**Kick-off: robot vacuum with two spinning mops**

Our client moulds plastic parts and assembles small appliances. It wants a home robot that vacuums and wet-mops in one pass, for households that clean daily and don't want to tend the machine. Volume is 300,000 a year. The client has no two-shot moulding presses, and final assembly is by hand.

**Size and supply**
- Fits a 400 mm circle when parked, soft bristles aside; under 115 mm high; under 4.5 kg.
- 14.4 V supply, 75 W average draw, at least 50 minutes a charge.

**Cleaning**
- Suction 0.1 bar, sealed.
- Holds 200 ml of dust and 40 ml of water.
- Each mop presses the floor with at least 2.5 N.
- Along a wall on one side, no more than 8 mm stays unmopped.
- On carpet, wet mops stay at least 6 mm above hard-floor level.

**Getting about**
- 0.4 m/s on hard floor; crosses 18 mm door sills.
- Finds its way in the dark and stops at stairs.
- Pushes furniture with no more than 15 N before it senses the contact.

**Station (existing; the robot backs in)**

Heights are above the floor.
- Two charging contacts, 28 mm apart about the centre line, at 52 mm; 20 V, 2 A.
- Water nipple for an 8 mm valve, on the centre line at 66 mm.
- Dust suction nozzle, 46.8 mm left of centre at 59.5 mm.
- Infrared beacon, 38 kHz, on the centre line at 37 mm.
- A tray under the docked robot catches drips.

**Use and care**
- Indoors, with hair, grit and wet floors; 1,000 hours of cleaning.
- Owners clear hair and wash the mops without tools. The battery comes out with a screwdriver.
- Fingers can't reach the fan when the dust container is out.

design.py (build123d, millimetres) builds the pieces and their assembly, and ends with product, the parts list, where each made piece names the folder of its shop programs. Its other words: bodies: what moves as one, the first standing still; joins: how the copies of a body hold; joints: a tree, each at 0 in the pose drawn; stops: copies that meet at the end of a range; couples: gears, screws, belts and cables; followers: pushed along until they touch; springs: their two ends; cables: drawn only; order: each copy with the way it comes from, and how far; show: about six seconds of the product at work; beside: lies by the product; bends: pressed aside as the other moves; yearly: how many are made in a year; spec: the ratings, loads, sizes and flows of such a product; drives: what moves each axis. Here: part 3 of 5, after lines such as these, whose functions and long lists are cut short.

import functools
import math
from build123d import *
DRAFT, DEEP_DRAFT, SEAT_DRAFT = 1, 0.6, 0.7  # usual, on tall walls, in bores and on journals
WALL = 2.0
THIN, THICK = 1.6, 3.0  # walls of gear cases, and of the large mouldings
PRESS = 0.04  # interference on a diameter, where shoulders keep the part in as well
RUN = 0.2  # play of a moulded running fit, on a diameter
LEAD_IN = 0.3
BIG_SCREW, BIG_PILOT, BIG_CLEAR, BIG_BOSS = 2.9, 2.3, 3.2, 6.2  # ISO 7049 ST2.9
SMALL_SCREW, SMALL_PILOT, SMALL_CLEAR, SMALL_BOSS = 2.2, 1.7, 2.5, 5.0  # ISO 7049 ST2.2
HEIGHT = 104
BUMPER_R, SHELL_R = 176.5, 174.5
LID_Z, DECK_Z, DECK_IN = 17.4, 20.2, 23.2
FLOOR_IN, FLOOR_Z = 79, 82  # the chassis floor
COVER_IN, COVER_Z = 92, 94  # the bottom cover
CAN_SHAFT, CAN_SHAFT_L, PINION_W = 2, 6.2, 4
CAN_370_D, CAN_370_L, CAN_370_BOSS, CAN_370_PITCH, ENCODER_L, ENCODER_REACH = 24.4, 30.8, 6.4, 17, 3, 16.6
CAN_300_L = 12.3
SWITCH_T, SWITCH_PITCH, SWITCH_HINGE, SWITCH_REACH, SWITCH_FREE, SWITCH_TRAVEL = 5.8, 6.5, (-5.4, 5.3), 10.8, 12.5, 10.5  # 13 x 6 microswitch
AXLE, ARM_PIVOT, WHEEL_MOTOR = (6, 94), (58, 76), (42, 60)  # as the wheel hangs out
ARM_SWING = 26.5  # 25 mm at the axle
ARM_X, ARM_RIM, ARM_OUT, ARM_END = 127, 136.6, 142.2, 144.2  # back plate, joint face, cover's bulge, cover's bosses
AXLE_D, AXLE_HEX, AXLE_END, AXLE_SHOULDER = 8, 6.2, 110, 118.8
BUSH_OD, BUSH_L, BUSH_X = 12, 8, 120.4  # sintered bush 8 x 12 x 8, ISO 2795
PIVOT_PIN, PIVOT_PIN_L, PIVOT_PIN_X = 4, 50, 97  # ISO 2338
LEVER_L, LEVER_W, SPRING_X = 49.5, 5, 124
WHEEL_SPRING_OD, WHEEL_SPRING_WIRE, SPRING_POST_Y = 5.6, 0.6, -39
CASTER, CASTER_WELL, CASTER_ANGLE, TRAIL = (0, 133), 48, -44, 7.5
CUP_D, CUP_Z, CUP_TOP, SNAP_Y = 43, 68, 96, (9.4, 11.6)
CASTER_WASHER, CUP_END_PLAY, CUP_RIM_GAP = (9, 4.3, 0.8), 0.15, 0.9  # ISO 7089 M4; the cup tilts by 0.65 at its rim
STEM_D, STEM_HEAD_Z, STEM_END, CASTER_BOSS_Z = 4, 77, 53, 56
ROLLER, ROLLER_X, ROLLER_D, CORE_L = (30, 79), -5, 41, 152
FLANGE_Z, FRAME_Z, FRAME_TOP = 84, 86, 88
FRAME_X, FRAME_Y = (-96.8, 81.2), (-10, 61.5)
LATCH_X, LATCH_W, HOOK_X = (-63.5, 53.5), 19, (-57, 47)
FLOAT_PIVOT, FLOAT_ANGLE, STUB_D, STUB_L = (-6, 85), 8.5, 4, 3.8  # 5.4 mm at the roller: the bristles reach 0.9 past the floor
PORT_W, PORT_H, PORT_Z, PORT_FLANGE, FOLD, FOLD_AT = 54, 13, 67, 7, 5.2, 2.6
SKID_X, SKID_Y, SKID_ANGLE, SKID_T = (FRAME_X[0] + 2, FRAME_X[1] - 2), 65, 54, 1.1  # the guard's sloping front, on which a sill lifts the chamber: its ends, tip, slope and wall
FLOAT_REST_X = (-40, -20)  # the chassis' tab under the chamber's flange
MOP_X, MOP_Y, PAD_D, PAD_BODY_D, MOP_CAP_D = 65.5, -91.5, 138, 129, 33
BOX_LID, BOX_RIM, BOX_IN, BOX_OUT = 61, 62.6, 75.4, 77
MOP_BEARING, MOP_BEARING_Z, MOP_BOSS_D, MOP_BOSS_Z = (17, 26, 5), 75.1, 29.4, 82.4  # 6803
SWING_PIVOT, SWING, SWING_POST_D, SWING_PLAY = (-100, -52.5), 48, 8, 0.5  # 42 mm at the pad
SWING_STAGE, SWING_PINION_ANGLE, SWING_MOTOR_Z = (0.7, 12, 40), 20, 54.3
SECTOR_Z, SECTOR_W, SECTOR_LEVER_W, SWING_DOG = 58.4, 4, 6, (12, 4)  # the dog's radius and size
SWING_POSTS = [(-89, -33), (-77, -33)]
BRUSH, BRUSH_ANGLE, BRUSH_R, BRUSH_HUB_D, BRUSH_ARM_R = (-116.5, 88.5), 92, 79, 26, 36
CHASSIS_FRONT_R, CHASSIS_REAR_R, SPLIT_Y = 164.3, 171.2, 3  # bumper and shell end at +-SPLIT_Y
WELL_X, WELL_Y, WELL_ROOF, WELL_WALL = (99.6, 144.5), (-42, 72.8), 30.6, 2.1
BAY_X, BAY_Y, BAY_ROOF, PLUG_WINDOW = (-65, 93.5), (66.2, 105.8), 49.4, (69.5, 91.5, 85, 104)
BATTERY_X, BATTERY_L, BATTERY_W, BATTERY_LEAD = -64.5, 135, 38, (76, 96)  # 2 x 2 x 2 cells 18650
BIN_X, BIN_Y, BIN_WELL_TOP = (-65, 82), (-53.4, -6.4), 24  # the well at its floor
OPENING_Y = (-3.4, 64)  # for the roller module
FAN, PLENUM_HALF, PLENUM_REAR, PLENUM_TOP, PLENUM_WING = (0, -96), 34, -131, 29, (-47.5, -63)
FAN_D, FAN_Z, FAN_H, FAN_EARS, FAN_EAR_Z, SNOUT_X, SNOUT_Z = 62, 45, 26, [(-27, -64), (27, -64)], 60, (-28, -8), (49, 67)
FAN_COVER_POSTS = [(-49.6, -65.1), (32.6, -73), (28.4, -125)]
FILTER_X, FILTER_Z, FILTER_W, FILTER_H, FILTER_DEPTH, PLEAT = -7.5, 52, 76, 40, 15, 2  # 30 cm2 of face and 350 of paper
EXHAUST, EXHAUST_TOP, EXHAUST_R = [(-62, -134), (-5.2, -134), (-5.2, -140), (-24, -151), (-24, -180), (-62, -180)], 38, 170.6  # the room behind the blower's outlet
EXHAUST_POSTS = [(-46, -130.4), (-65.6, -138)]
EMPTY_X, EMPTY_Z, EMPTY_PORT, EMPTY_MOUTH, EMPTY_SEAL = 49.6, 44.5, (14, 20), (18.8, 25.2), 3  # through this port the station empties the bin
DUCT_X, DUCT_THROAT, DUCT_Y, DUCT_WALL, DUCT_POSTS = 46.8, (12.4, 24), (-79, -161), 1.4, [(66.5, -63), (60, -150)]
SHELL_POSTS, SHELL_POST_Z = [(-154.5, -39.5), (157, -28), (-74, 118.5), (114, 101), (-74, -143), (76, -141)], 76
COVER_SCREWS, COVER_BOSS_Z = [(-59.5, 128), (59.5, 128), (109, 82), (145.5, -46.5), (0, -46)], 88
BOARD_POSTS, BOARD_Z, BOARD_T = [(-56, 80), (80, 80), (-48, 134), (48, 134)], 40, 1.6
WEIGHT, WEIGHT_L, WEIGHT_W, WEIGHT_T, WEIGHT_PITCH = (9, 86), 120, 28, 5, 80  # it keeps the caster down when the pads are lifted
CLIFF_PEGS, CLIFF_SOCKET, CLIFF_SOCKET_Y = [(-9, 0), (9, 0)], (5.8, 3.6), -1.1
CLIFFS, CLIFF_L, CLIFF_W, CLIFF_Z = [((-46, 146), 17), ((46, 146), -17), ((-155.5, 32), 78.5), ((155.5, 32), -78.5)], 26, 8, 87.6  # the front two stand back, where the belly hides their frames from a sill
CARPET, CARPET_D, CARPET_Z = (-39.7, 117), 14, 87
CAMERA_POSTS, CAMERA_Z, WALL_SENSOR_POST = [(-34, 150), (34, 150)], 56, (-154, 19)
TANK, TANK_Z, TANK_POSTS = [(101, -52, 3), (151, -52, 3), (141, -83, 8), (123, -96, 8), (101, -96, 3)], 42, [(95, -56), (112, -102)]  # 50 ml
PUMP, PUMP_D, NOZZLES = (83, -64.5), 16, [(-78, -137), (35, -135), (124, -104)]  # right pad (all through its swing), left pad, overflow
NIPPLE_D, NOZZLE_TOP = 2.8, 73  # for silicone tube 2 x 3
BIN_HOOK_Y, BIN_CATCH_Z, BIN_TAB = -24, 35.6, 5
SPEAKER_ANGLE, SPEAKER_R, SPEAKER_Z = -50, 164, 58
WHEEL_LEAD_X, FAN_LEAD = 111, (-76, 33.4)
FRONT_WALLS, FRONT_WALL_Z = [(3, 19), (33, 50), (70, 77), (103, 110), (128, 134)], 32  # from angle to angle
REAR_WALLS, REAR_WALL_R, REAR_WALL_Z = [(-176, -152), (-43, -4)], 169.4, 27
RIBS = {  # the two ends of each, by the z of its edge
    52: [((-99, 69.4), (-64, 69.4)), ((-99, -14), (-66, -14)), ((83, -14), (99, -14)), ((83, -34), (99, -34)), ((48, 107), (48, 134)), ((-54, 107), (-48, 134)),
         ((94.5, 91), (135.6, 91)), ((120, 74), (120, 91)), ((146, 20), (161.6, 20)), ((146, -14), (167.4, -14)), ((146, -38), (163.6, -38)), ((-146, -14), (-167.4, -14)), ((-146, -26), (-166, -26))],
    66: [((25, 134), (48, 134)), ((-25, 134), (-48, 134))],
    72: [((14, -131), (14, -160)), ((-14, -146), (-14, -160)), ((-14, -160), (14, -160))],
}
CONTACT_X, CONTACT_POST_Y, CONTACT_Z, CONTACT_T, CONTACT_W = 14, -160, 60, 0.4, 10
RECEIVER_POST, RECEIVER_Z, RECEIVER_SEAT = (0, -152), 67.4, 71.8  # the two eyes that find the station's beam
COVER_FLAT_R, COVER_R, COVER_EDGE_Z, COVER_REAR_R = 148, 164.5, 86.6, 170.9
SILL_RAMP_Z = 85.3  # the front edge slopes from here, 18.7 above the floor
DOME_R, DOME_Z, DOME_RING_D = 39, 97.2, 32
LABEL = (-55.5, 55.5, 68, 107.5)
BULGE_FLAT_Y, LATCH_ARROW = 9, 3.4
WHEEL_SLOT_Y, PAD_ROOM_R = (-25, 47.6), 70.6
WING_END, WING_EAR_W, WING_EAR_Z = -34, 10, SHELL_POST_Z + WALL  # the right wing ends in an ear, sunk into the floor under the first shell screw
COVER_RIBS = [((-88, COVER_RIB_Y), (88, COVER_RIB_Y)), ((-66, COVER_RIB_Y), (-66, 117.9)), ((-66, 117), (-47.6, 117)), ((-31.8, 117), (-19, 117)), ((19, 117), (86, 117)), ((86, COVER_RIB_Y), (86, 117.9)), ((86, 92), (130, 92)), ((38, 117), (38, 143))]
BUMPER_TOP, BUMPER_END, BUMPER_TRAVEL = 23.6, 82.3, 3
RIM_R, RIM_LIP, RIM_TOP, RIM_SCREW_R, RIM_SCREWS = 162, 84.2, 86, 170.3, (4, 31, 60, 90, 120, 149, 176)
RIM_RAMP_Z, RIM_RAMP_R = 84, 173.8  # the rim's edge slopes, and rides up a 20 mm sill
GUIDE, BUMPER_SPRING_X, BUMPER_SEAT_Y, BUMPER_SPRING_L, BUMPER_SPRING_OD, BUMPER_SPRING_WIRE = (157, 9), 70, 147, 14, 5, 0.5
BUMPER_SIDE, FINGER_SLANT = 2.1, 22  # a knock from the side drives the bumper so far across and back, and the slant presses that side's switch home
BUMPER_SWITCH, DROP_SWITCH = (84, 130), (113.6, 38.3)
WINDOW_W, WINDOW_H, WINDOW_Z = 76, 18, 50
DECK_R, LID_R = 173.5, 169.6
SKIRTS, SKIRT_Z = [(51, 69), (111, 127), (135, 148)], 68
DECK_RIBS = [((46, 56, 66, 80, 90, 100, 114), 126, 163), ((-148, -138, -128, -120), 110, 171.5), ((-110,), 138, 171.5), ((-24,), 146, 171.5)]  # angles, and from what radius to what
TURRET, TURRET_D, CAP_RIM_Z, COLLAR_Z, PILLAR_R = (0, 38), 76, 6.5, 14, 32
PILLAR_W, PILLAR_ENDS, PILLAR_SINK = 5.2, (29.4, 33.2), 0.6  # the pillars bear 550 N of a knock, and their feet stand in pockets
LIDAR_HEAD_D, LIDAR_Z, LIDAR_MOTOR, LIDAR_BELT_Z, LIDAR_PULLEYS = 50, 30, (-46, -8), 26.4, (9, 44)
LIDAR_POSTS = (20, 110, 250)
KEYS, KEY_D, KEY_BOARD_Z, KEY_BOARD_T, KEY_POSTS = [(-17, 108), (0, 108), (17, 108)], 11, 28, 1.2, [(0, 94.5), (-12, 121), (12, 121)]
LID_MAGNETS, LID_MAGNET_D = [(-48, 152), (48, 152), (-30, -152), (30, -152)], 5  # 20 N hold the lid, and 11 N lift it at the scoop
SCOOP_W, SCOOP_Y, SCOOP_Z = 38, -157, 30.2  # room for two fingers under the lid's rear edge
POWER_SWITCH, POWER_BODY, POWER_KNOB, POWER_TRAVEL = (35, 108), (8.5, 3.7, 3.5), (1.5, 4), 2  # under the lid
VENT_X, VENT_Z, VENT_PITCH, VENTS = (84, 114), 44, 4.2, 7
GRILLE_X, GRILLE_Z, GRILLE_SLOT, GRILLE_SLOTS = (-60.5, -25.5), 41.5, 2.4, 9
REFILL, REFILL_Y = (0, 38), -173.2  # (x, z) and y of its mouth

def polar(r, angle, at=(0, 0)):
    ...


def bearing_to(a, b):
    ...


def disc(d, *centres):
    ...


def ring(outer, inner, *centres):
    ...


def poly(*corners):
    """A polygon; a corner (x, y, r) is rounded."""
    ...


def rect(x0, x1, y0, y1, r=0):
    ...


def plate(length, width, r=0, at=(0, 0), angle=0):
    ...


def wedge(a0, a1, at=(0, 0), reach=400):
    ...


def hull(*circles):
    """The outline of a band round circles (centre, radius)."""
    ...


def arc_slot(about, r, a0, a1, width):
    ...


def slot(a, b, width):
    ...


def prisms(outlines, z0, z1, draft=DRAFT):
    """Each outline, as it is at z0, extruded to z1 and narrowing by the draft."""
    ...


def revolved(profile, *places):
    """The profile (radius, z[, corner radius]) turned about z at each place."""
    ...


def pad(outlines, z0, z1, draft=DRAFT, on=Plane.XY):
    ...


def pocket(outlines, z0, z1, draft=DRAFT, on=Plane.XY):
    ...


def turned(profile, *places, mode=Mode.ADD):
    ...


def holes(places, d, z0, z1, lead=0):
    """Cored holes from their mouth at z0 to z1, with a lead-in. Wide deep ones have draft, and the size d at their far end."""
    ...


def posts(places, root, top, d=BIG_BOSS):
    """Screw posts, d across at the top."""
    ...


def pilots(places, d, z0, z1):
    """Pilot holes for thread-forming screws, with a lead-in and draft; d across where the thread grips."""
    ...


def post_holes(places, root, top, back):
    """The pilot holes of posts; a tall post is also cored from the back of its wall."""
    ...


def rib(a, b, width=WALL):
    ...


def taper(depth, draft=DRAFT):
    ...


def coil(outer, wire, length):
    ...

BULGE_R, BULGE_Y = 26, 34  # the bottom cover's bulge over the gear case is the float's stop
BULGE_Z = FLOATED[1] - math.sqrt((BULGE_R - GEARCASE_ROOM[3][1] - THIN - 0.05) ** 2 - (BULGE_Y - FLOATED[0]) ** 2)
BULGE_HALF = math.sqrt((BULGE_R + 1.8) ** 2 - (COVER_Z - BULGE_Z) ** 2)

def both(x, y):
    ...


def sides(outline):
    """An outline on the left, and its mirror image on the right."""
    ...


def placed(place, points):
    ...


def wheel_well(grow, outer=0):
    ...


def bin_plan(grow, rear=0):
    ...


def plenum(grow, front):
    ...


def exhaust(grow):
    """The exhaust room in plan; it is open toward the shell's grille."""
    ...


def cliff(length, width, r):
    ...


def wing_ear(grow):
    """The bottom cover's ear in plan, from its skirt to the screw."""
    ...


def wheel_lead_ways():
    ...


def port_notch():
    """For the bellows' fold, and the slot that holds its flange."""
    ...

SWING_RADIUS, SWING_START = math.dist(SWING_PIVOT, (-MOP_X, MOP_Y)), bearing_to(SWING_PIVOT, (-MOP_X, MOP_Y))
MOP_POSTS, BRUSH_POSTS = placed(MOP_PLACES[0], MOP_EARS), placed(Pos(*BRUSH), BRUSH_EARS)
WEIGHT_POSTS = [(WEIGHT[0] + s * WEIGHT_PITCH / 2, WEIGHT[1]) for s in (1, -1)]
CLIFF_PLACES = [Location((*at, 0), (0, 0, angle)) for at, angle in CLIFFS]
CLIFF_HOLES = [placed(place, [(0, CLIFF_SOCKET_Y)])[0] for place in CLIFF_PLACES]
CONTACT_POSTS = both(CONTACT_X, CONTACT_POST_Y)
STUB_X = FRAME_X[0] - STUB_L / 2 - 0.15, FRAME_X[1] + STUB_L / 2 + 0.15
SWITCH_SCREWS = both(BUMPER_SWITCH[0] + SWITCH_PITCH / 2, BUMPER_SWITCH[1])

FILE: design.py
def make_chassis():
    back, speaker, stop = FLOOR_Z, Rot(Z=SPEAKER_ANGLE), math.degrees(SWING_PLAY / SWING_RADIUS)  # the ends of the swing's slot are its stops
    with BuildPart() as chassis:
        pad(disc(2 * CHASSIS_FRONT_R) + (disc(2 * CHASSIS_REAR_R) & rect(-180, 180, -180, -SPLIT_Y - 2.6)), FLOOR_IN, FLOOR_Z, 0)
        # walls of the bin well and the fan's plenum
        pad(bin_plan(2.8) + plenum(2.8, BIN_Y[0] - 1), FLOOR_IN, BIN_WELL_TOP, DEEP_DRAFT)
        pocket([bin_plan(0), plenum(0, BIN_Y[0] - 2.8)], FLOOR_IN, BIN_WELL_TOP, -DEEP_DRAFT)
        pad((exhaust(2.6) - exhaust(0) - plenum(1.4, BIN_Y[0])) & disc(2 * EXHAUST_R), FLOOR_IN, EXHAUST_TOP, DEEP_DRAFT)
        pocket(rect(PLENUM_WING[0] - 4, PLENUM_HALF + 4, PLENUM_REAR - 5, BIN_Y[0] - 2.4), BIN_WELL_TOP, PLENUM_TOP, 0)
        # the tub's wall, and the ribs that tie it to the wells
        pad([ring(2 * CHASSIS_FRONT_R, 2 * (CHASSIS_FRONT_R - THICK)) & wedge(*a) for a in FRONT_WALLS], FLOOR_IN, FRONT_WALL_Z, DEEP_DRAFT)
        pad([ring(2 * REAR_WALL_R, 2 * (REAR_WALL_R - THICK)) & wedge(*a) for a in REAR_WALLS], FLOOR_IN, REAR_WALL_Z, DEEP_DRAFT)
        for edge, ends in RIBS.items():
            pad([rib(a, b, WALL + 0.2) for a, b in ends], FLOOR_IN, edge, DEEP_DRAFT)
        # wells that are open toward the floor
        pad(sides(wheel_well(WELL_WALL, THICK - WELL_WALL)), FLOOR_IN, WELL_ROOF, DEEP_DRAFT)
        pad([rect(BAY_X[0] - 2.2, BAY_X[1] + 2.2, BAY_Y[0] - 2.2, BAY_Y[1] + 2.2, 4)], FLOOR_IN, BAY_ROOF, DEEP_DRAFT)
        pad(disc(CASTER_WELL + 5.4, CASTER), FLOOR_IN, CUP_Z - 4)
        pad(disc(CARPET_D + 1.6, CARPET), FLOOR_IN, CARPET_Z - 12)
        pad(sides(rect(PIVOT_PIN_X - 1.1, WELL_X[0] + 0.1, ARM_PIVOT[0] - 4, ARM_PIVOT[0] + 4, 1)) + sides(rect(WELL_X[1], PIVOT_PIN_X + PIVOT_PIN_L + 1.9, ARM_PIVOT[0] - 4, ARM_PIVOT[0] + 4, 1)), FLOOR_IN, ARM_PIVOT[1] - 3.8)
        # posts
        posts(FAN_COVER_POSTS, FLOOR_IN, PLENUM_TOP)
        posts(FAN_EARS, FLOOR_IN, FAN_EAR_Z)
        posts(BOARD_POSTS[:2], BAY_ROOF, BOARD_Z)
        posts(BOARD_POSTS[2:], FLOOR_IN, BOARD_Z)
        posts(WEIGHT_POSTS, BAY_ROOF, BAY_ROOF - WEIGHT_T + 0.3, SMALL_BOSS)
        posts(MOP_POSTS + BRUSH_POSTS, FLOOR_IN, BOX_RIM + WALL)
        posts(SWING_POSTS, FLOOR_IN, SWING_MOTOR_Z + THIN)
        posts(CAMERA_POSTS + [WALL_SENSOR_POST], FLOOR_IN, CAMERA_Z)
        posts(TANK_POSTS, FLOOR_IN, TANK_Z + WALL)
        posts(CONTACT_POSTS, FLOOR_IN, CONTACT_Z)
        posts(EXHAUST_POSTS, FLOOR_IN, EXHAUST_TOP)
        posts(DUCT_POSTS, FLOOR_IN, EMPTY_Z + WALL)
        posts([RECEIVER_POST], FLOOR_IN, RECEIVER_SEAT)
        posts([SWING_PIVOT], FLOOR_IN, SECTOR_Z - 0.2, SWING_POST_D)
        posts([CASTER], CUP_Z - 4, CASTER_BOSS_Z, 8)
        posts(SHELL_POSTS[1:], FLOOR_IN, SHELL_POST_Z, 10)
        pad(wing_ear(2.6), FLOOR_IN, SHELL_POST_Z)
        posts(NOZZLES, FLOOR_IN, NOZZLE_TOP, NIPPLE_D)
        pad(disc(3.2, *NOZZLES), FLOOR_Z, FLOOR_Z + 1.2, 0)  # drip edges
        posts(both(SPRING_X, SPRING_POST_Y), WELL_ROOF, DECK_IN + 0.6, 4)
        posts(COVER_SCREWS, FLOOR_Z, COVER_BOSS_Z)
        pad(disc(12.6, SWING_PIVOT), FLOOR_IN, FLOOR_IN - 0.5, 0)
        pad(disc(4, *both(*GUIDE)), FLOOR_Z, RIM_LIP + 0.2, 0)
        pad(disc(2 + PRESS / 2, *[p for place in CLIFF_PLACES for p in placed(place, CLIFF_PEGS)]), FLOOR_Z, FLOOR_Z + 2.8, 0)  # a light fit: the bottom cover shuts the sensors in
        pad(disc(2 + PRESS, *[(s * DROP_SWITCH[0] + k * SWITCH_PITCH / 2, DROP_SWITCH[1]) for s in (1, -1) for k in (1, -1)]), WELL_ROOF, WELL_ROOF - 2.9, 0)
        pad(disc(1.9, *both(BUMPER_SWITCH[0] - SWITCH_PITCH / 2, BUMPER_SWITCH[1])), FLOOR_IN, FLOOR_IN - 2.9, 0)
        pad(disc(4.4, *SWITCH_SCREWS), FLOOR_Z, FLANGE_Z, 0)
        pad(rect(-3, 3, CHASSIS_FRONT_R - 1, RIM_SCREW_R - SMALL_BOSS / 2 - BUMPER_TRAVEL - 0.05), FLOOR_IN, FLOOR_Z, 0)  # takes a knock on the bumper, so that the switches do not
        # seats
        seat = BUMPER_SEAT_Y - BUMPER_SPRING_L
        pad(sides(rect(BUMPER_SPRING_X - 4.2, BUMPER_SPRING_X + 4.2, seat - 1.8, seat + 5) - rect(BUMPER_SPRING_X - 2.7, BUMPER_SPRING_X + 2.7, seat + 0.05, seat + 6)), FLOOR_IN, FLOOR_IN - 7)
        pad([ring(PUMP_D + 3.6, PUMP_D - 2 * PRESS, PUMP)], FLOOR_IN, FLOOR_IN - 10, 0.5)
        pad([ring(44, 40.4, FAN)], FLOOR_IN, FLOOR_IN - 2.8, 0)
        pad([speaker * (rect(SPEAKER_R - 3.2, SPEAKER_R + 1.7, s * 10, s * 15.8) - rect(SPEAKER_R - 1.52, SPEAKER_R + 0.02, s * 9, s * 14)) for s in (1, -1)], FLOOR_IN, SPEAKER_Z - 4, DEEP_DRAFT)
        pad(speaker * rect(SPEAKER_R - 1.7, SPEAKER_R + 0.2, -11, 11), FLOOR_IN, SPEAKER_Z + 14)
        pad([speaker * rect(SPEAKER_R - 2.2, SPEAKER_R + 0.7, s * 10.4, s * 14.8) for s in (1, -1)], FLOOR_IN, SPEAKER_Z + 10.4)
        pad([rect(max(x - STUB_L / 2 + 0.1, 0.05 - WELL_X[0]), x + STUB_L / 2 - 0.1, FLOAT_PIVOT[0] - 4, FLOAT_PIVOT[0] + 4) for x in STUB_X], FLOOR_Z, FLOAT_PIVOT[1] + 2.6)
        # rooms
        pocket(sides(wheel_well(0)), back, WELL_ROOF + WALL, DEEP_DRAFT)
        pocket(rect(*BAY_X, *BAY_Y, 2), back, BAY_ROOF + 2.2, DEEP_DRAFT)
        pocket(disc(CASTER_WELL + 1, CASTER), back, CUP_Z - 2)
        pad(disc(8.4, CASTER), CUP_Z - 2, CUP_Z - CASTER_WASHER[2] - 0.05, 0)
        pad(ring(CUP_D + 0.4, CUP_D - 4, CASTER), CUP_Z - 2, CUP_Z + 2 - CUP_RIM_GAP)  # the cup's rim bears here only when a sill bends the stem
        pocket([rect(-WELL_X[0] + WELL_WALL + 0.1, WELL_X[0] - WELL_WALL - 0.1, OPENING_Y[0], OPENING_Y[1] - 0.1) - sides(rect(PIVOT_PIN_X - 1.1, 100, ARM_PIVOT[0] - 4, 70)),
                disc(MOP_BOSS_D + 1, (MOP_X, MOP_Y)), arc_slot(SWING_PIVOT, SWING_RADIUS, SWING_START - SWING + stop, SWING_START - stop, MOP_BOSS_D + 2 * SWING_PLAY), disc(BUSH_OD + 4.4, BRUSH),
                *sides(rect(BUMPER_SPRING_X - 4.8 - BUMPER_SIDE, BUMPER_SWITCH[0] + 12, BUMPER_SWITCH[1] + 4.6, 170) - rect(0, BUMPER_SPRING_X + 4.6, 0, seat + 5.4))], FLOOR_IN, back, 0)
        pad(rect(*FLOAT_REST_X, FRAME_Y[1] - 2.5, BAY_Y[0] - 0.6), FLOOR_IN + 1.4, FLANGE_Z, 0)  # the roller chamber rests here
        add(port_notch(), mode=Mode.SUBTRACT)
        pocket([rect(FILTER_X - FILTER_W / 2, FILTER_X + FILTER_W / 2, BIN_Y[0] - 4, BIN_Y[0] + 1)], FILTER_Z + FILTER_H / 2, BIN_WELL_TOP, -DRAFT)
        pocket(plate(EMPTY_MOUTH[0] + 2 * EMPTY_SEAL + 0.5, 5, 0, (EMPTY_X, BIN_Y[0] - 1.5)), EMPTY_Z + EMPTY_MOUTH[1] / 2 + EMPTY_SEAL + 0.3, BIN_WELL_TOP, -DEEP_DRAFT)
        pocket([rect(SNOUT_X[0] - 1.5, SNOUT_X[1] + 1.5, PLENUM_REAR - 4, PLENUM_REAR + 1)], SNOUT_Z[1] + 1.5, BIN_WELL_TOP, -DRAFT)
        pocket(sides(rect(SPRING_X - 8, ARM_X + 3.6, ARM_PIVOT[0] - LEVER_STOP, ARM_PIVOT[0] + LEVER_STOP)), WELL_ROOF, WELL_ROOF + WALL, 0)
        add(wheel_lead_ways(), mode=Mode.SUBTRACT)
        pocket(plate(8, 3.4, 0, (-PLENUM_HALF - 1.4, FAN_LEAD[0])), FAN_LEAD[1] + 1.7, PLENUM_TOP, -DRAFT)
        pocket(rect(*PLUG_WINDOW, 2), BAY_ROOF, BAY_ROOF + 2.2, 0)  # a finger reaches the latch of the pack's plug while the bay is empty
        pocket([plate(10, 15, 0, (x, BIN_HOOK_Y)) for x in BIN_X], BIN_CATCH_Z + BIN_TAB + 1, BIN_WELL_TOP, -DRAFT)
        pad(rect(BATTERY_X + BATTERY_L + 0.2, BATTERY_X + BATTERY_L + 2.4, BAY_Y[0] - 0.6, BAY_Y[0] + 13), BAY_ROOF + 2.2, FLOOR_IN - 4, DEEP_DRAFT)  # stop for the battery
        pin_seat = hull((ARM_PIVOT, PIVOT_PIN / 2 + 0.05), ((ARM_PIVOT[0], back + 1), PIVOT_PIN / 2 + 0.2))
        for s in (1, -1):
            pocket(pin_seat, s * (PIVOT_PIN_X - 0.2), s * (PIVOT_PIN_X + PIVOT_PIN_L + 0.5), 0, Plane.YZ)
        for x in STUB_X:
            pocket(hull((FLOAT_PIVOT, STUB_D / 2 + 0.08), ((FLOAT_PIVOT[0], FLOAT_PIVOT[1] + 4), STUB_D / 2 + 0.2)), x - 2.5, x + 2.5, 0, Plane.YZ)
        pocket(ring(2 * CHASSIS_FRONT_R + 1, 2 * CHASSIS_FRONT_R - 2) & wedge(-140, -40), back, back - 0.6, 0)
        # holes
        post_holes(FAN_COVER_POSTS, FLOOR_IN, PLENUM_TOP, back)
        post_holes(FAN_EARS, FLOOR_IN, FAN_EAR_Z, back)
        post_holes(BOARD_POSTS[:2], BAY_ROOF + 0.8, BOARD_Z, back)
        post_holes(BOARD_POSTS[2:], FLOOR_IN, BOARD_Z, back)
        pilots(WEIGHT_POSTS, SMALL_PILOT, BAY_ROOF - WEIGHT_T + 0.3, BAY_ROOF + 1.25)  # blind, toward the battery
        pilots(SWITCH_SCREWS, 1.5, FLOOR_IN, FLANGE_Z)
        post_holes(MOP_POSTS + BRUSH_POSTS, FLOOR_IN, BOX_RIM + WALL, back)
        post_holes(SWING_POSTS, FLOOR_IN, SWING_MOTOR_Z + THIN, back)
        post_holes(CAMERA_POSTS + [WALL_SENSOR_POST], FLOOR_IN, CAMERA_Z, back)
        post_holes(TANK_POSTS, FLOOR_IN, TANK_Z + WALL, back)
        post_holes(CONTACT_POSTS, FLOOR_IN, CONTACT_Z, back)
        post_holes(EXHAUST_POSTS, FLOOR_IN, EXHAUST_TOP, back)
        post_holes(DUCT_POSTS, FLOOR_IN, EMPTY_Z + WALL, back)
        post_holes([RECEIVER_POST], FLOOR_IN + 1.4, RECEIVER_SEAT, back)
        post_holes([SWING_PIVOT], FLOOR_IN, SECTOR_Z - 0.2, back)
        post_holes(COVER_SCREWS, FLOOR_IN, COVER_BOSS_Z, back)
        holes([CASTER], STEM_D + 0.05, CUP_Z - CASTER_WASHER[2] - 0.05, CASTER_BOSS_Z, LEAD_IN)
        holes([CARPET], 12.1, back, CARPET_Z - 10, LEAD_IN)
        holes([CARPET], 6, CARPET_Z - 10, CARPET_Z - 12)
        holes(SHELL_POSTS[1:], 6.4, back, SHELL_POST_Z + WALL)
        pocket(wing_ear(RUN), back, WING_EAR_Z)
        holes(SHELL_POSTS, BIG_CLEAR, SHELL_POST_Z + WALL, SHELL_POST_Z)
        holes(NOZZLES, 1.5, back + 1.2, NOZZLE_TOP)
        pocket([plate(CLIFF_SOCKET[0] + 0.8, CLIFF_SOCKET[1] + 0.8, 0.4, at, angle) for at, (_, angle) in zip(CLIFF_HOLES, CLIFFS)], back, FLOOR_IN, 0)
    return chassis.part


LEVER_STOP = (ARM_PIVOT[1] - WELL_ROOF) * math.tan(math.radians(ARM_SWING / 2)) + LEVER_W / 2 / math.cos(math.radians(ARM_SWING / 2)) + 0.02

# ======== Bottom cover ========
@functools.cache
def cover_body(inset):
    """The cover's outer form, or, with a wall's inset, the room under it."""
    slope, low = (COVER_Z - COVER_EDGE_Z) / (COVER_R - COVER_FLAT_R), FLOOR_Z - 4
    top, edge = COVER_Z - inset, COVER_EDGE_Z - 1.05 * inset
    body = revolved([(0, low), (175, low), (175, edge - slope * (175 - COVER_R)), (COVER_FLAT_R - 0.2 * inset, top, 12), (0, top)])[0]
    crown = DOME_Z - 1.1 * inset
    dome = revolved([(0, low + 1), (DOME_R + 21 - inset, low + 1), (DOME_R - 3.4 - 0.3 * inset, crown - 0.9, 9), (DOME_RING_D / 2 - 3, crown + 0.2), (0, crown + 0.2)], BRUSH)[0]
    dome &= revolved([(0, low), (COVER_R + 6.5 - 1.3 * inset, low), (COVER_R - 13.5 - 1.3 * inset, DOME_Z + 3), (0, DOME_Z + 3)])[0]
    bulge = Plane.YZ * prisms(disc(2 * (BULGE_R + 1.8 * (not inset)), (BULGE_Y, BULGE_Z)) & rect(0, 70, COVER_IN - 2, 110), FRAME_X[1] - 3, WELL_X[0] - inset, 0)[0]
    return body + dome + bulge


def cover_plan(inset):
    """The outline; the inset holds for the edges that have a skirt."""
    pad_room = [disc(2 * (PAD_ROOM_R + inset), c) for c in ((MOP_X, MOP_Y), (-MOP_X, MOP_Y))]
    rear = [rect(-180, -MOP_X - 30, -180, WING_END + inset), rect(-MOP_X - 40, MOP_X, -180, -49 + inset), rect(0, 180, -180, -86 + inset)]
    rear += sides(rect(COVER_R - inset, 180, -SPLIT_Y - 2.6 - inset, -SPLIT_Y - 2.6)) if inset else []
    return (disc(2 * (COVER_R + 2 * inset)) + (disc(2 * (COVER_REAR_R + inset)) & rect(-180, 180, -180, -SPLIT_Y - 2.6))) - pad_room - rear + disc(14 - 2 * inset, COVER_SCREWS[4])


def cover_openings():
    """For the wheels and the roller module."""
    (x0, x1), (y0, y1) = WELL_X, WHEEL_SLOT_Y
    wheel_slot = poly((x0 + 1.8, WELL_Y[0], 2), (132, WELL_Y[0], 2), (132, y0), (x1 + 0.3, y0, 2), (x1 + 0.3, y1, 3), (x0 + 1.8, y1, 3))
    return prisms([*sides(wheel_slot), rect(FRAME_X[0] - 0.8, FRAME_X[1] + 0.8, FRAME_Y[0] - 1.5, SKID_Y + RUN, 3)], FLOOR_Z, HEIGHT, -DRAFT)


def make_bottom_cover():
    seat = DOME_RING_D / 2
    with BuildPart() as cover:
        add(cover_body(0) & prisms(cover_plan(0), FLOOR_Z, HEIGHT, DRAFT)[0])
        add(revolved([(COVER_R + 2.5, SILL_RAMP_Z - 3), (COVER_R + 2.5, SILL_RAMP_Z + 12), (COVER_R - 10, SILL_RAMP_Z + 12)])[0]
            & prisms(rect(-190, 190, SPLIT_Y, 190), FLOOR_Z, HEIGHT)[0], mode=Mode.SUBTRACT)  # a ramp of 50 degrees for sharp sills
        turned([(0, COVER_EDGE_Z), (seat, COVER_EDGE_Z), (seat - 0.2, DOME_Z + 0.4, 0.8), (0, DOME_Z + 0.4)], BRUSH)
        add(cover_body(WALL) & prisms(cover_plan(WALL), FLOOR_Z, HEIGHT, DRAFT)[0], mode=Mode.SUBTRACT)
        add([s & cover_body(1) for s in prisms([rib(a, b, THIN + 0.2) for a, b in COVER_RIBS], COVER_Z, FLANGE_Z + 0.4)])
        turned([(0, COVER_Z - 1.4), (seat - 4, COVER_Z - 1.4), (seat - 3.9, COVER_EDGE_Z - 1.6), (seat - 1.8, COVER_EDGE_Z - 1.6), (seat - 1.7, COVER_Z - 1.4), (seat - 0.4, COVER_Z - 1.4),
                (seat - 0.4, DOME_Z - 1), (0, DOME_Z - 1)], BRUSH)  # the seat's floor, and a collar against hair
        pad(cliff(CLIFF_L + 5.4, CLIFF_W + 5, 3), RIM_LIP + 0.2, CLIFF_Z + 0.9, 0)
        pad(cliff(CLIFF_L + 4.4, CLIFF_W + 4, 2.6), RIM_LIP + 0.2, FLOOR_Z + 0.6, 0)
        add([s & cover_body(1) for s in prisms(cliff(CLIFF_L + 5.8, CLIFF_W + 5.4, 3.2), CLIFF_Z - 1, COVER_Z, -DRAFT)])
        pad([plate(CLIFF_L + 4, 3.8, 1.8, polar(math.hypot(*at) - 3, bearing_to((0, 0), at)), angle) for at, angle in CLIFFS], CLIFF_Z, CLIFF_Z + 2.2, 0)
        add([tube & cover_body(1) for tube in prisms([disc(CASTER_WELL + 3.6, CASTER), disc(CARPET_D + 3.4, CARPET)], FLOOR_Z + 0.2, COVER_Z, -DRAFT)])
        add([boss & cover_body(1) for boss in prisms(disc(9.6, *COVER_SCREWS), COVER_BOSS_Z, COVER_Z, -DRAFT)])
        pad(rect(FRAME_X[0] + 6, FRAME_X[1] + 8, FRAME_Y[0] - 12, FRAME_Y[0], 1) & cover_plan(1), COVER_IN, COVER_IN - 1.4, 0)
        pad(wing_ear(0), FLOOR_Z, WING_EAR_Z)
        pocket(cliff(CLIFF_L + 1.3, CLIFF_W + 1.1, 1.4), FLOOR_Z, CLIFF_Z - 0.9)
        pocket(cliff(CLIFF_L + 0.2, CLIFF_W + 0.2, 1.1), CLIFF_Z - 0.9, COVER_Z, -DRAFT)
        pocket([disc(CASTER_WELL, CASTER), disc(CARPET_D, CARPET)], FLOOR_Z, COVER_Z + 1, -DRAFT)
        add(cover_openings(), mode=Mode.SUBTRACT)
        pocket([rect(*LABEL, 2)], COVER_Z, COVER_Z - 0.3, 0)
        ramp = poly((FRAME_Y[0], COVER_Z), (FRAME_Y[0], COVER_Z - 1.4), (FRAME_Y[0] - 5, COVER_Z - 1.4), (FRAME_Y[0] - 11, COVER_Z))
        pocket(ramp, FRAME_X[0] + 8, FRAME_X[1] + 6, 0, Plane.YZ)
        pocket([plate(LATCH_W, 15, 0, (x, FRAME_Y[0] - 7)) for x in LATCH_X], COVER_Z, COVER_Z - 1.9, 0)  # finger room at the guard's latches, open toward the pads
        holes([BRUSH], BRUSH_HUB_D + 2.4, DOME_Z + 1, COVER_Z + 0.6)
        holes([BRUSH], AXLE_D + 2, COVER_Z + 0.6, COVER_Z - 1.4)
        holes(COVER_SCREWS, 6.2, COVER_Z, COVER_BOSS_Z + 1.8)
        holes(COVER_SCREWS, BIG_CLEAR, COVER_BOSS_Z + 1.8, COVER_BOSS_Z)
        holes(SHELL_POSTS[:1], 6.2, FLOOR_Z, WING_EAR_Z + THIN)
        holes(SHELL_POSTS[:1], BIG_CLEAR, WING_EAR_Z + THIN, WING_EAR_Z)
        pocket([poly((x - LATCH_ARROW / 2, FRAME_Y[0] - 9), (x + LATCH_ARROW / 2, FRAME_Y[0] - 9), (x, FRAME_Y[0] - 9 + LATCH_ARROW)) for x in LATCH_X], COVER_Z - 1.9, COVER_Z - 2.2, 0)
        pocket(rect(FRAME_X[1], WELL_X[0], BULGE_FLAT_Y, BULGE_Y - BULGE_HALF - 0.4), COVER_Z, COVER_Z - 0.4, 0)  # the flat behind the bulge
        holes([(-26, 114), (0, -13), *both(14, -14)], 1.3, COVER_Z, COVER_IN - 1.4)
        # ribs that keep the battery and the pivots in their seats
        pad([plate(1.4, BATTERY_W - 8, 0, (x, sum(BAY_Y) / 2)) for x in (-45, -10, 25, 60)], COVER_IN, BAY_ROOF + 2.2 + BATTERY_W, 0)
        for x in (WELL_X[0] - 1.4, -WELL_X[0] + 0.7, WELL_X[1] + 1.3, -WELL_X[1] - 1.3):
            pad(plate(1.55, 3.35, 0, (x, ARM_PIVOT[0])), ARM_PIVOT[1] + PIVOT_PIN / 2 + 0.05, FLOOR_Z, -DRAFT)
            add(prisms(plate(1.8, 3.6, 0, (x, ARM_PIVOT[0])), FLOOR_Z, DOME_Z, -DRAFT)[0] & cover_body(1))
        pad([plate(2, 3.8, 0, (x + s * 0.5, FLOAT_PIVOT[0])) for x, s in zip(STUB_X, (-1, 1))], COVER_IN, FLOAT_PIVOT[1] + STUB_D / 2 + 0.08)
    return cover.part


@functools.cache
def make_cliff_window():
    with BuildPart() as window:
        pad(plate(CLIFF_L + 1.1, CLIFF_W + 0.9, 1.3), FLOOR_Z, CLIFF_Z - 0.95)
        pad(plate(CLIFF_L, CLIFF_W, 1), CLIFF_Z - 0.95, CLIFF_Z, 0)
        pocket(plate(CLIFF_L - 2, CLIFF_W - 2, 0.5), FLOOR_Z, CLIFF_Z - 1.3)
    return window.part


@functools.cache
def make_cliff_sensor():
    """It is pressed on two pegs of the chassis, and its window over it. Its socket stands through the floor, so that the lead stays inside."""
    with BuildPart() as sensor:
        pad(plate(CLIFF_L - 2.04, CLIFF_W - 2.04, 0.5), FLOOR_Z, CLIFF_Z - 2.2, 0)
        pad(disc(3.4, (-6, 0), (6, 0)) + plate(1.2, CLIFF_W - 2.6), CLIFF_Z - 2.2, CLIFF_Z - 1.35, 0)
        pad(plate(*CLIFF_SOCKET, 0, (0, CLIFF_SOCKET_Y)), FLOOR_Z, FLOOR_IN - 1.5, 0)
        pocket(disc(2, *CLIFF_PEGS), FLOOR_Z, FLOOR_Z + 3, 0)
    return sensor.part


# ======== Bumper ========
RIM_SCREW_PLACES = [polar(RIM_SCREW_R, a) for a in RIM_SCREWS]


def window_opening(grow=0):
    return Plane.XZ * prisms(plate(WINDOW_W + 2 * grow, WINDOW_H + 2 * grow, 5, (0, WINDOW_Z)), -165, -200, -DRAFT)[0]


def wall_sensor_opening():
    return Plane.YZ * prisms(plate(18, 7, 3, (WALL_SENSOR_POST[1] + 14, CAMERA_Z - 5)), -164, -200, -DRAFT)[0]


def bumper_wall():
    lean = taper(BUMPER_END - BUMPER_TOP, DEEP_DRAFT)
    return revolved([(BUMPER_R - THICK - lean, BUMPER_END), (BUMPER_R, BUMPER_END), (BUMPER_R - lean, BUMPER_TOP, 1.2), (BUMPER_R - THICK, BUMPER_TOP)])[0]


def make_bumper():
    with BuildPart() as bumper:
        add(bumper_wall() & prisms(rect(-190, 190, SPLIT_Y, 190), BUMPER_END, BUMPER_TOP - 1)[0])
        pad([disc(SMALL_BOSS, p) + plate(4, SMALL_BOSS, 0, polar(RIM_SCREW_R + 2, a), a) for p, a in zip(RIM_SCREW_PLACES, RIM_SCREWS)], BUMPER_END, BUMPER_END - 8)
        pilots(RIM_SCREW_PLACES, SMALL_PILOT, BUMPER_END, BUMPER_END - 8)
        add([window_opening(), wall_sensor_opening()], mode=Mode.SUBTRACT)
    return bumper.part


def make_bumper_window():
    with BuildPart() as window:
        add(bumper_wall() & window_opening(-0.04))
    return window.part


def make_bumper_rim():
    gx, gy = GUIDE
    tip, finger, slant = BUMPER_SWITCH[0] + SWITCH_HINGE[0] + SWITCH_REACH, BUMPER_SWITCH[1] + 9.3, math.tan(math.radians(FINGER_SLANT))
    face = [(tip + u, finger - u * slant) for u in (-3, 3)]
    back = [(x, y + 2.4) for x, y in face[::-1]]
    moves = [(0, 0.08), (BUMPER_SIDE, BUMPER_SIDE + 0.08), (0, BUMPER_TRAVEL - 0.08), (-BUMPER_SIDE, BUMPER_SIDE + 0.08)]  # the springs centre each pin in the point of its V
    with BuildPart() as rim:
        add(revolved([(RIM_R, BUMPER_END), (BUMPER_R, BUMPER_END), (BUMPER_R - 0.05, RIM_RAMP_Z), (RIM_RAMP_R, RIM_TOP), (172.8, RIM_TOP), (172.4, RIM_TOP - 0.7), (COVER_R + BUMPER_TRAVEL + 0.6, RIM_TOP - 0.7), (COVER_R + BUMPER_TRAVEL + 0.2, RIM_LIP), (RIM_R, RIM_LIP)])[0]
            & prisms(rect(-190, 190, SPLIT_Y, 190), BUMPER_END, RIM_TOP + 1)[0])
        pocket([plate(CLIFF_L + 8.6 + abs(u), CLIFF_W + 9, 4, (at[0] + u, at[1] + v), angle) for at, angle in CLIFFS for u, v in ((0, -1), (0.7, 1.4), (-0.7, 1.4))], BUMPER_END, RIM_TOP, -DRAFT)
        pad(sides(rect(gx - 6.5, RIM_R + 2, SPLIT_Y + 1, gy + 7, 1.5)) + sides(poly((BUMPER_SPRING_X - 4.2, BUMPER_SEAT_Y - 5), (BUMPER_SWITCH[0] - 6, face[0][1]), *face, *back, (BUMPER_SPRING_X - 4.2, BUMPER_SEAT_Y + 5))), BUMPER_END, RIM_LIP, 0)
        pad(sides(rect(BUMPER_SPRING_X - 4.2, BUMPER_SPRING_X + 4.2, BUMPER_SEAT_Y - 4.6, BUMPER_SEAT_Y + 2) - rect(BUMPER_SPRING_X - 2.65, BUMPER_SPRING_X + 2.65, 130, BUMPER_SEAT_Y - 0.1))
            + sides(poly(*face, *back)), BUMPER_END, FLOOR_IN - 6.4)  # spring seats and the fingers for the switches
        pocket([hull(*[((s * gx + u, gy + v), 2.1) for u, v in moves]) for s in (1, -1)], BUMPER_END, RIM_LIP, 0)
        holes(RIM_SCREW_PLACES, 4.6, RIM_TOP, BUMPER_END + 1.3)
        holes(RIM_SCREW_PLACES, SMALL_CLEAR, BUMPER_END + 1.3, BUMPER_END)
    return rim.part


@functools.cache
def make_bumper_spring():
    return coil(BUMPER_SPRING_OD, BUMPER_SPRING_WIRE, BUMPER_SPRING_L)


# ======== Upper shell, lid and turret ========
PILLARS = [polar(PILLAR_ENDS[0] + 1.9, 45 + 90 * k, TURRET) for k in range(4)]
LIDAR_SCREWS = [polar(PILLAR_R, a, TURRET) for a in LIDAR_POSTS]


def pillar_feet(grow, at=(0, 0)):
    return [slot(*[polar(r, 45 + 90 * k, at) for r in PILLAR_ENDS], PILLAR_W + grow) for k in range(4)]


def rear_openings():
    """Cooling and speaker slots, the exhaust grille, windows for the contacts and the dock receiver, the emptying port and the refill port."""
    slots = [plate(VENT_X[1] - VENT_X[0], 2, 0, (s * sum(VENT_X) / 2, VENT_Z + VENT_PITCH * k)) for s in (1, -1) for k in range(VENTS)]
    grille = [plate(GRILLE_X[1] - GRILLE_X[0], GRILLE_SLOT, 0, (sum(GRILLE_X) / 2, GRILLE_Z + VENT_PITCH * k)) for k in range(GRILLE_SLOTS)]
    windows = [plate(CONTACT_W - 2, 8, 1, (s * CONTACT_X, CONTACT_Z - 8)) for s in (1, -1)] + [plate(16, 6, 2, (RECEIVER_POST[0], RECEIVER_Z))]
    port = plate(DUCT_THROAT[0] + 7, DUCT_THROAT[1] + 7, 3, (DUCT_X, EMPTY_Z))  # the station's nozzle reaches through it and seals on the duct's end
    inner = lambda x: math.sqrt((SHELL_R - THICK - 1.6) ** 2 - x * x)
    return [Plane.XZ * s for s in prisms(slots, inner(VENT_X[1]), 200, -DEEP_DRAFT) + prisms(grille, inner(GRILLE_X[0]), 200, -DEEP_DRAFT) + prisms(windows, inner(CONTACT_X + 5), 200, -DRAFT)
            + prisms(port, inner(DUCT_X + 10), 200, -DRAFT) + prisms(disc(7.9, REFILL), inner(REFILL[0] + 5), 200, -SEAT_DRAFT)]


def finger_scoop():
    return prisms(rect(-SCOOP_W / 2, SCOOP_W / 2, -180, SCOOP_Y, 5), SCOOP_Z, LID_Z - 1, -3 * DRAFT)


def make_upper_shell():
    end, r = FLOOR_Z + 1.8, TURRET_D / 2
    with BuildPart() as shell:
        turned([(0, DECK_Z), (LID_R + 0.4, DECK_Z), (LID_R + 0.45, LID_Z), (DECK_R - 0.05, LID_Z, 2.4), (DECK_R, DECK_IN), (0, DECK_IN)])
        wall = revolved([(DECK_R - THICK, DECK_IN), (DECK_R, DECK_IN), (SHELL_R, end, 1.2), (SHELL_R - THICK, end)])[0]
        add(wall & prisms(rect(-190, 190, -190, -SPLIT_Y + 0.6), DECK_IN, end + 1, DEEP_DRAFT)[0])
        pad(sides(rect(COVER_R + 1, DECK_R - 0.4, -SPLIT_Y - 2.4, -SPLIT_Y + 0.6)), DECK_IN, end, DEEP_DRAFT)  # the wall's ends turn in
        skirt = ring(2 * CHASSIS_FRONT_R, 2 * (CHASSIS_FRONT_R - 2.6))  # behind the bumper; it reaches into the gaps of the chassis' wall
        pad(skirt & wedge(3, 177), DECK_IN, FRONT_WALL_Z - 0.2, DEEP_DRAFT)
        pad([ring(2 * CHASSIS_FRONT_R - 0.3, 2 * CHASSIS_FRONT_R - 4.9) & wedge(*a) for a in SKIRTS], FRONT_WALL_Z - 0.2, SKIRT_Z, DEEP_DRAFT)
        pad([rib(polar(r0, a), polar(r1, a)) for angles, r0, r1 in DECK_RIBS for a in angles], DECK_IN, DECK_IN + 3.4)
        turned([(0, COLLAR_Z), (r - 0.2, COLLAR_Z, 1), (r, DECK_Z), (0, DECK_Z)], TURRET)
        holes([TURRET], TURRET_D - 4.4, DECK_IN, COLLAR_Z + WALL)
        posts(LIDAR_SCREWS, COLLAR_Z + WALL, LIDAR_Z)
        posts(SHELL_POSTS, DECK_IN, SHELL_POST_Z, 7)
        posts(KEY_POSTS, DECK_IN, KEY_BOARD_Z, SMALL_BOSS)
        posts(LID_MAGNETS, DECK_IN, DECK_IN + 4.6, LID_MAGNET_D + 6)
        pad(sides(plate(10, 2, 0.5, (DROP_SWITCH[0], DROP_SWITCH[1] + 2.5))), DECK_IN, WELL_ROOF - SWITCH_T - 0.2, 0)  # keep the drop switches on their pegs
        pad(rect(-SCOOP_W / 2 - 3, SCOOP_W / 2 + 3, -180, SCOOP_Y + 3, 8) & disc(2 * DECK_R - 2), DECK_IN, SCOOP_Z + WALL, 3 * DRAFT)
        pad(plate(12, WALL, 0.5, (REFILL[0], REFILL_Y + 10.1)), SCOOP_Z + WALL, REFILL[1] - 1.9)  # backs the refill valve against the dock's push
        add(finger_scoop(), mode=Mode.SUBTRACT)
        pocket(plate(14, 9, 3, POWER_SWITCH), DECK_Z, DECK_IN, 0)
        pocket(pillar_feet(0.2, TURRET), COLLAR_Z, COLLAR_Z + PILLAR_SINK, 0)
        pocket(bin_plan(0.7) + [plate(7.2, 14, 0.5, (x, BIN_HOOK_Y)) for x in BIN_X], DECK_Z, DECK_IN, 0)
        holes([TURRET], LIDAR_HEAD_D + 4, COLLAR_Z, COLLAR_Z + WALL)
        holes(PILLARS, SMALL_CLEAR, COLLAR_Z, COLLAR_Z + WALL)
        pilots(LIDAR_SCREWS, BIG_PILOT, LIDAR_Z, COLLAR_Z + WALL)
        holes(SHELL_POSTS, 3.6, DECK_Z, SHELL_POST_Z - 11)
        pilots(SHELL_POSTS, BIG_PILOT, SHELL_POST_Z, SHELL_POST_Z - 11)
        pilots(KEY_POSTS, SMALL_PILOT, KEY_BOARD_Z, DECK_Z)
        holes(KEYS, KEY_D + 0.6, DECK_Z, DECK_IN)
        holes(LID_MAGNETS, LID_MAGNET_D + 3.4, DECK_Z, DECK_IN + 0.3)
        holes(LID_MAGNETS, LID_MAGNET_D + 0.1, DECK_IN + 0.3, DECK_IN + 3.3)
        add([s & wall for s in rear_openings()], mode=Mode.SUBTRACT)
    return shell.part


def make_lid():
    with BuildPart() as lid:
        turned([(0, LID_Z - 0.2), (LID_R, LID_Z - 0.2, 0.8), (LID_R, DECK_Z), (0, DECK_Z)])
        pad(disc(LID_MAGNET_D + 3, *LID_MAGNETS), DECK_Z, DECK_IN + 0.2, 0)
        holes(LID_MAGNETS, LID_MAGNET_D + 0.1, DECK_IN + 0.2, DECK_IN - 2.8)
        holes([TURRET], TURRET_D + 0.8, LID_Z - 0.2, DECK_Z)
        holes(KEYS, KEY_D + 0.6, LID_Z - 0.2, DECK_Z)
    return lid.part


def make_turret_cap():
    r = TURRET_D / 2
    with BuildPart() as cap:
        turned([(0, 0), (r - 0.15, 0, 1.6), (r, CAP_RIM_Z), (r - 1.8, CAP_RIM_Z), (r - 1.95, WALL), (0, WALL)])
        pad(pillar_feet(0), COLLAR_Z + PILLAR_SINK, WALL, -DEEP_DRAFT)
        pad([rib(polar(PILLAR_ENDS[1], 45 + 90 * k), polar(r - 1.2, 45 + 90 * k), PILLAR_W - 0.4) for k in range(4)], CAP_RIM_Z, WALL, -DRAFT)  # they tie the pillars to the rim
        pilots(placed(Pos(*TURRET).inverse(), PILLARS), SMALL_PILOT, COLLAR_Z + PILLAR_SINK, WALL)
    return cap.part


def make_keypad():
    r = KEY_D / 2
    with BuildPart() as keys:
        pad(plate(KEYS[2][0] - KEYS[0][0] + KEY_D + 7, KEY_D + 7, 2, KEYS[1]), DECK_IN, KEY_BOARD_Z, 0)
        pocket(plate(KEYS[2][0] - KEYS[0][0] + KEY_D + 4, KEY_D + 4, 1, KEYS[1]), KEY_BOARD_Z, DECK_IN + 0.8, 0)
        turned([(0, LID_Z - 0.2), (r, LID_Z - 0.2, 0.8), (r, DECK_IN), (0, DECK_IN)], *KEYS)
        pocket(ring(KEY_D - 2.6, 3.4, *KEYS), DECK_IN + 0.8, LID_Z + 1.4, 0)
        pad(disc(3.4, *KEYS), DECK_IN, KEY_BOARD_Z - 2.6, 0)
    return keys.part


def make_power_switch():
    """z = 0 lies on the key board."""
    length, width, high = POWER_BODY
    with BuildPart() as case:
        pad(plate(length, width), 0, high, 0)
        pocket(plate(POWER_KNOB[0] + POWER_TRAVEL + 0.04, POWER_KNOB[0] + 0.1), high, 1.5, 0)
        pocket(plate(length - 1, width - 1), 1, high - 0.5, 0)
    return case.part


def make_power_knob():
    size, high = POWER_KNOB
    with BuildPart() as knob:
        pad(plate(POWER_BODY[0] - POWER_TRAVEL - 1.2, POWER_BODY[1] - 1.1), 1.05, POWER_BODY[2] - 0.55, 0)
        pad(plate(size, size), 1.05, POWER_BODY[2] + high, 0)
    return knob.part


# ======== Lidar, drawn round the turret's axis ========
def make_lidar_base():
    with BuildPart() as base:
        pad(hull(((0, 0), 27), (LIDAR_MOTOR, 14)) + [slot(polar(20, a), polar(PILLAR_R, a), 7) for a in LIDAR_POSTS], LIDAR_Z, LIDAR_Z + WALL, 0)
        pad(disc(40), LIDAR_Z + WALL, LIDAR_Z + 10, 0)  # board with the power coil and the light receiver
        pad(disc(CAN_370_D, LIDAR_MOTOR), LIDAR_Z + WALL, LIDAR_Z + WALL + CAN_300_L, 0)
        pad(plate(9, 4, 0, (0, -22)), LIDAR_Z + WALL, LIDAR_Z + 7, 0)
        pad(ring(25, 20), LIDAR_Z, LIDAR_Z - 6, 0)  # carries the head's bearing
        pocket(disc(CAN_SHAFT + 0.04, LIDAR_MOTOR), LIDAR_Z, LIDAR_Z + 10, 0)
        pocket(disc(BIG_CLEAR, *[polar(PILLAR_R, a) for a in LIDAR_POSTS]), LIDAR_Z, LIDAR_Z + WALL, 0)
    return base.part


def pulley_rim(d):
    r = d / 2 - 0.75
    return [(r + 1.2, LIDAR_BELT_Z - 2), (r + 1.2, LIDAR_BELT_Z - 1.2), (r, LIDAR_BELT_Z - 0.7), (r, LIDAR_BELT_Z + 0.7), (r + 1.2, LIDAR_BELT_Z + 1.2), (r + 1.2, LIDAR_BELT_Z + 2)]


def make_lidar_head():
    r = LIDAR_HEAD_D / 2
    with BuildPart() as head:
        turned([(0, 3), (r, 3, 2), (r, LIDAR_BELT_Z - 2), *pulley_rim(LIDAR_PULLEYS[1]), (12.55, LIDAR_BELT_Z + 2), (12.55, LIDAR_Z - 6.1), (0, LIDAR_Z - 6.1)])
        pocket(disc(6.4, (-8, 10.2), (8, 10.2)), -r - 1, 6 - r, 0, Plane.XZ)  # laser and receiver
    return head.part


def make_lidar_pulley():
    with BuildPart() as pulley:
        turned([(0, LIDAR_BELT_Z - 2), *pulley_rim(LIDAR_PULLEYS[0]), (CAN_SHAFT / 2, LIDAR_BELT_Z + 2), (CAN_SHAFT / 2, LIDAR_Z + 9.9), (0, LIDAR_Z + 9.9)])
    return pulley.part


def make_lidar_belt():
    path = (Pos(Z=LIDAR_BELT_Z) * hull((LIDAR_MOTOR, LIDAR_PULLEYS[0] / 2), ((0, 0), LIDAR_PULLEYS[1] / 2))).wire()
    with BuildPart() as belt:
        sweep(Plane(path @ 0, z_dir=path % 0) * disc(1.5).face(), path)
    return belt.part


# ======== Bin, filter and fan ========
BIN_FLOOR, BIN_TOP, BIN_REAR = FLOOR_IN, 23.6, 2.4
BIN_LEAN, BIN_WALL, BIN_SEAL_W, FILTER_FLANGE = 0.8, 2.2, 3, 0.8
BIN_RIM = taper(BIN_FLOOR - BIN_TOP, BIN_LEAN) - 0.5
BIN_SKIRT = BIN_RIM - BIN_WALL - 0.7 * BIN_SEAL_W  # the seal is squeezed 30%
BIN_ENDS = [(BIN_X[0] - BIN_RIM, -1), (BIN_X[1] + BIN_RIM, 1)]
bin_front = lambda z: BIN_Y[1] - 0.5 + taper(BIN_FLOOR - z, BIN_LEAN)
bin_back = lambda z: BIN_Y[0] + 0.5 + BIN_REAR - taper(BIN_FLOOR - z, BIN_LEAN)


def bin_inlet():
    return Plane.XZ * prisms(plate(PORT_W - 4, PORT_H - 2, 4, (ROLLER_X, PORT_Z)), -bin_front(PORT_Z) + BIN_WALL + 0.8, -30, -DRAFT)[0]


def bin_outlet():
    return Plane.XZ * prisms(plate(FILTER_W, FILTER_H, 2, (FILTER_X, FILTER_Z)), -bin_back(FILTER_Z) - BIN_WALL - 0.8, 90, -DRAFT)[0]


def bin_port():
    return Plane.XZ * prisms(plate(*EMPTY_PORT, 3, (EMPTY_X, EMPTY_Z)), -bin_back(EMPTY_Z) - BIN_WALL - 0.8, 90, -DRAFT)[0]


def make_bin():
    with BuildPart() as box:
        pad(bin_plan(-0.5, BIN_REAR), BIN_FLOOR, BIN_TOP, -BIN_LEAN)
        pad([plate(2.3, 7.6, 0, (x, BIN_HOOK_Y)) for x, _ in BIN_ENDS], BIN_TOP, BIN_CATCH_Z)  # lugs for the lid's hooks
        pocket(bin_plan(-0.5 - BIN_WALL, BIN_REAR), BIN_FLOOR - BIN_WALL, BIN_TOP, -BIN_LEAN)
        add([bin_inlet(), bin_outlet(), bin_port()], mode=Mode.SUBTRACT)
    return box.part


def bin_hook_windows():
    return [rect(x - s * 0.4, x + s * 1.4, BIN_HOOK_Y - 4, BIN_HOOK_Y + 4) for x, s in BIN_ENDS]


def make_bin_lid():
    middle, catch = (sum(BIN_X) / 2, sum(BIN_Y) / 2 + 1), BIN_CATCH_Z + 0.15
    with BuildPart() as lid:
        pad(bin_plan(BIN_RIM, BIN_REAR) + [plate(5.6, 12.4, 0.5, (x, BIN_HOOK_Y)) for x, _ in BIN_ENDS], BIN_TOP, BIN_TOP - THICK, 0)
        pad(bin_plan(BIN_SKIRT, BIN_REAR) - bin_plan(BIN_SKIRT - 1.3, BIN_REAR), BIN_TOP, BIN_TOP + 5, BIN_LEAN)
        for x, s in BIN_ENDS:  # hooks 12 long with a barb of 0.65, which strains them 0.9%; a finger bends them outward by the tab
            hook = (1.4, BIN_TOP), (1.27, catch), (0.35, catch), (0.35, catch + 0.5), (1.3, catch + 2.4), (1.6, catch + BIN_TAB), (2.6, catch + BIN_TAB), (2.8, BIN_TOP)
            pad(poly(*[(x + s * u, z) for u, z in hook]), -BIN_HOOK_Y - 4, -BIN_HOOK_Y + 4, 0, Plane.XZ)
        pocket(bin_hook_windows(), BIN_TOP, BIN_TOP - THICK, 0)
        wells = [(middle[0] + s * 16, middle[1]) for s in (1, -1)]  # two finger wells to lift the bin by
        pad([plate(23, 29, 6.8, p) for p in wells], BIN_TOP, BIN_TOP + 8, 3)
        pocket([plate(18.2, 24.2, 4.4, p) for p in wells], BIN_TOP - THICK, BIN_TOP + 5.4, 3)
    return lid.part


def make_bin_seal():
    with BuildPart() as seal:
        pad(bin_plan(BIN_SKIRT + BIN_SEAL_W, BIN_REAR) - bin_plan(BIN_SKIRT, BIN_REAR), 0, 3, 0)
    return seal.part


def make_flap():
    with BuildPart() as flap:
        pad(plate(PORT_W + 2, PORT_H + 7, 3, (0, 1.5)), 0, 0.5, 0)
    return flap.part


def make_port_flap():
    """On the bin's outside: the robot's own suction shuts it, the station's opens it."""
    with BuildPart() as flap:
        pad(plate(EMPTY_PORT[0] + 3, EMPTY_PORT[1] + 3.6, 3), 0, 0.5, 0)
    return flap.part


def make_port_gasket():
    with BuildPart() as gasket:
        pad(plate(*[v + 2 * EMPTY_SEAL for v in EMPTY_MOUTH], 3) - plate(*EMPTY_MOUTH, 2), 0, 3, 0)
    return gasket.part


DUCT_FRONT = BIN_Y[0] + 0.3  # the gasket is squeezed 30%
DUCT_FLARE = taper(DUCT_Y[1] - DUCT_Y[0], 0.5)


def duct_bores():
    """From the throat to the bin, and from the throat to the station."""
    section = lambda y, x, size: (Plane.XZ.offset(-y) * plate(*size, 2, (x, EMPTY_Z))).wire()
    throat = section(DUCT_Y[0], DUCT_X, DUCT_THROAT)
    return [Solid.make_loft([throat, end], ruled=True) for end in (section(DUCT_FRONT, EMPTY_X, EMPTY_MOUTH), section(DUCT_Y[1], DUCT_X, [v + 2 * DUCT_FLARE for v in DUCT_THROAT]))]


def make_emptying_duct():
    """It runs from the bin's port to the rear wall, between the plenum and the left mop."""
    stations = [(DUCT_FRONT - 1, EMPTY_X, EMPTY_MOUTH[0] / 2), (DUCT_Y[0], DUCT_X, DUCT_THROAT[0] / 2), (DUCT_Y[1], DUCT_X, DUCT_THROAT[0] / 2 + DUCT_FLARE)]
    plan = poly(*[(x + s * (half + DUCT_WALL), y) for s in (1, -1) for y, x, half in stations[::s]])
    flange = plate(EMPTY_MOUTH[0] + 2 * EMPTY_SEAL, WALL, 0, (EMPTY_X, DUCT_FRONT - WALL / 2))
    with BuildPart() as duct:
        for way in (1, -1):
            pad(plan, EMPTY_Z, EMPTY_Z + way * (EMPTY_MOUTH[1] / 2 + DUCT_WALL), DEEP_DRAFT)
            pad(flange, EMPTY_Z, EMPTY_Z + way * (EMPTY_MOUTH[1] / 2 + EMPTY_SEAL), DEEP_DRAFT)
        pad([slot(p, (DUCT_X + 4, p[1]), 7) for p in DUCT_POSTS], EMPTY_Z, EMPTY_Z + WALL, 0)
        add(duct_bores(), mode=Mode.SUBTRACT)
        holes(DUCT_POSTS, BIG_CLEAR, EMPTY_Z, EMPTY_Z + WALL)
    return duct.part
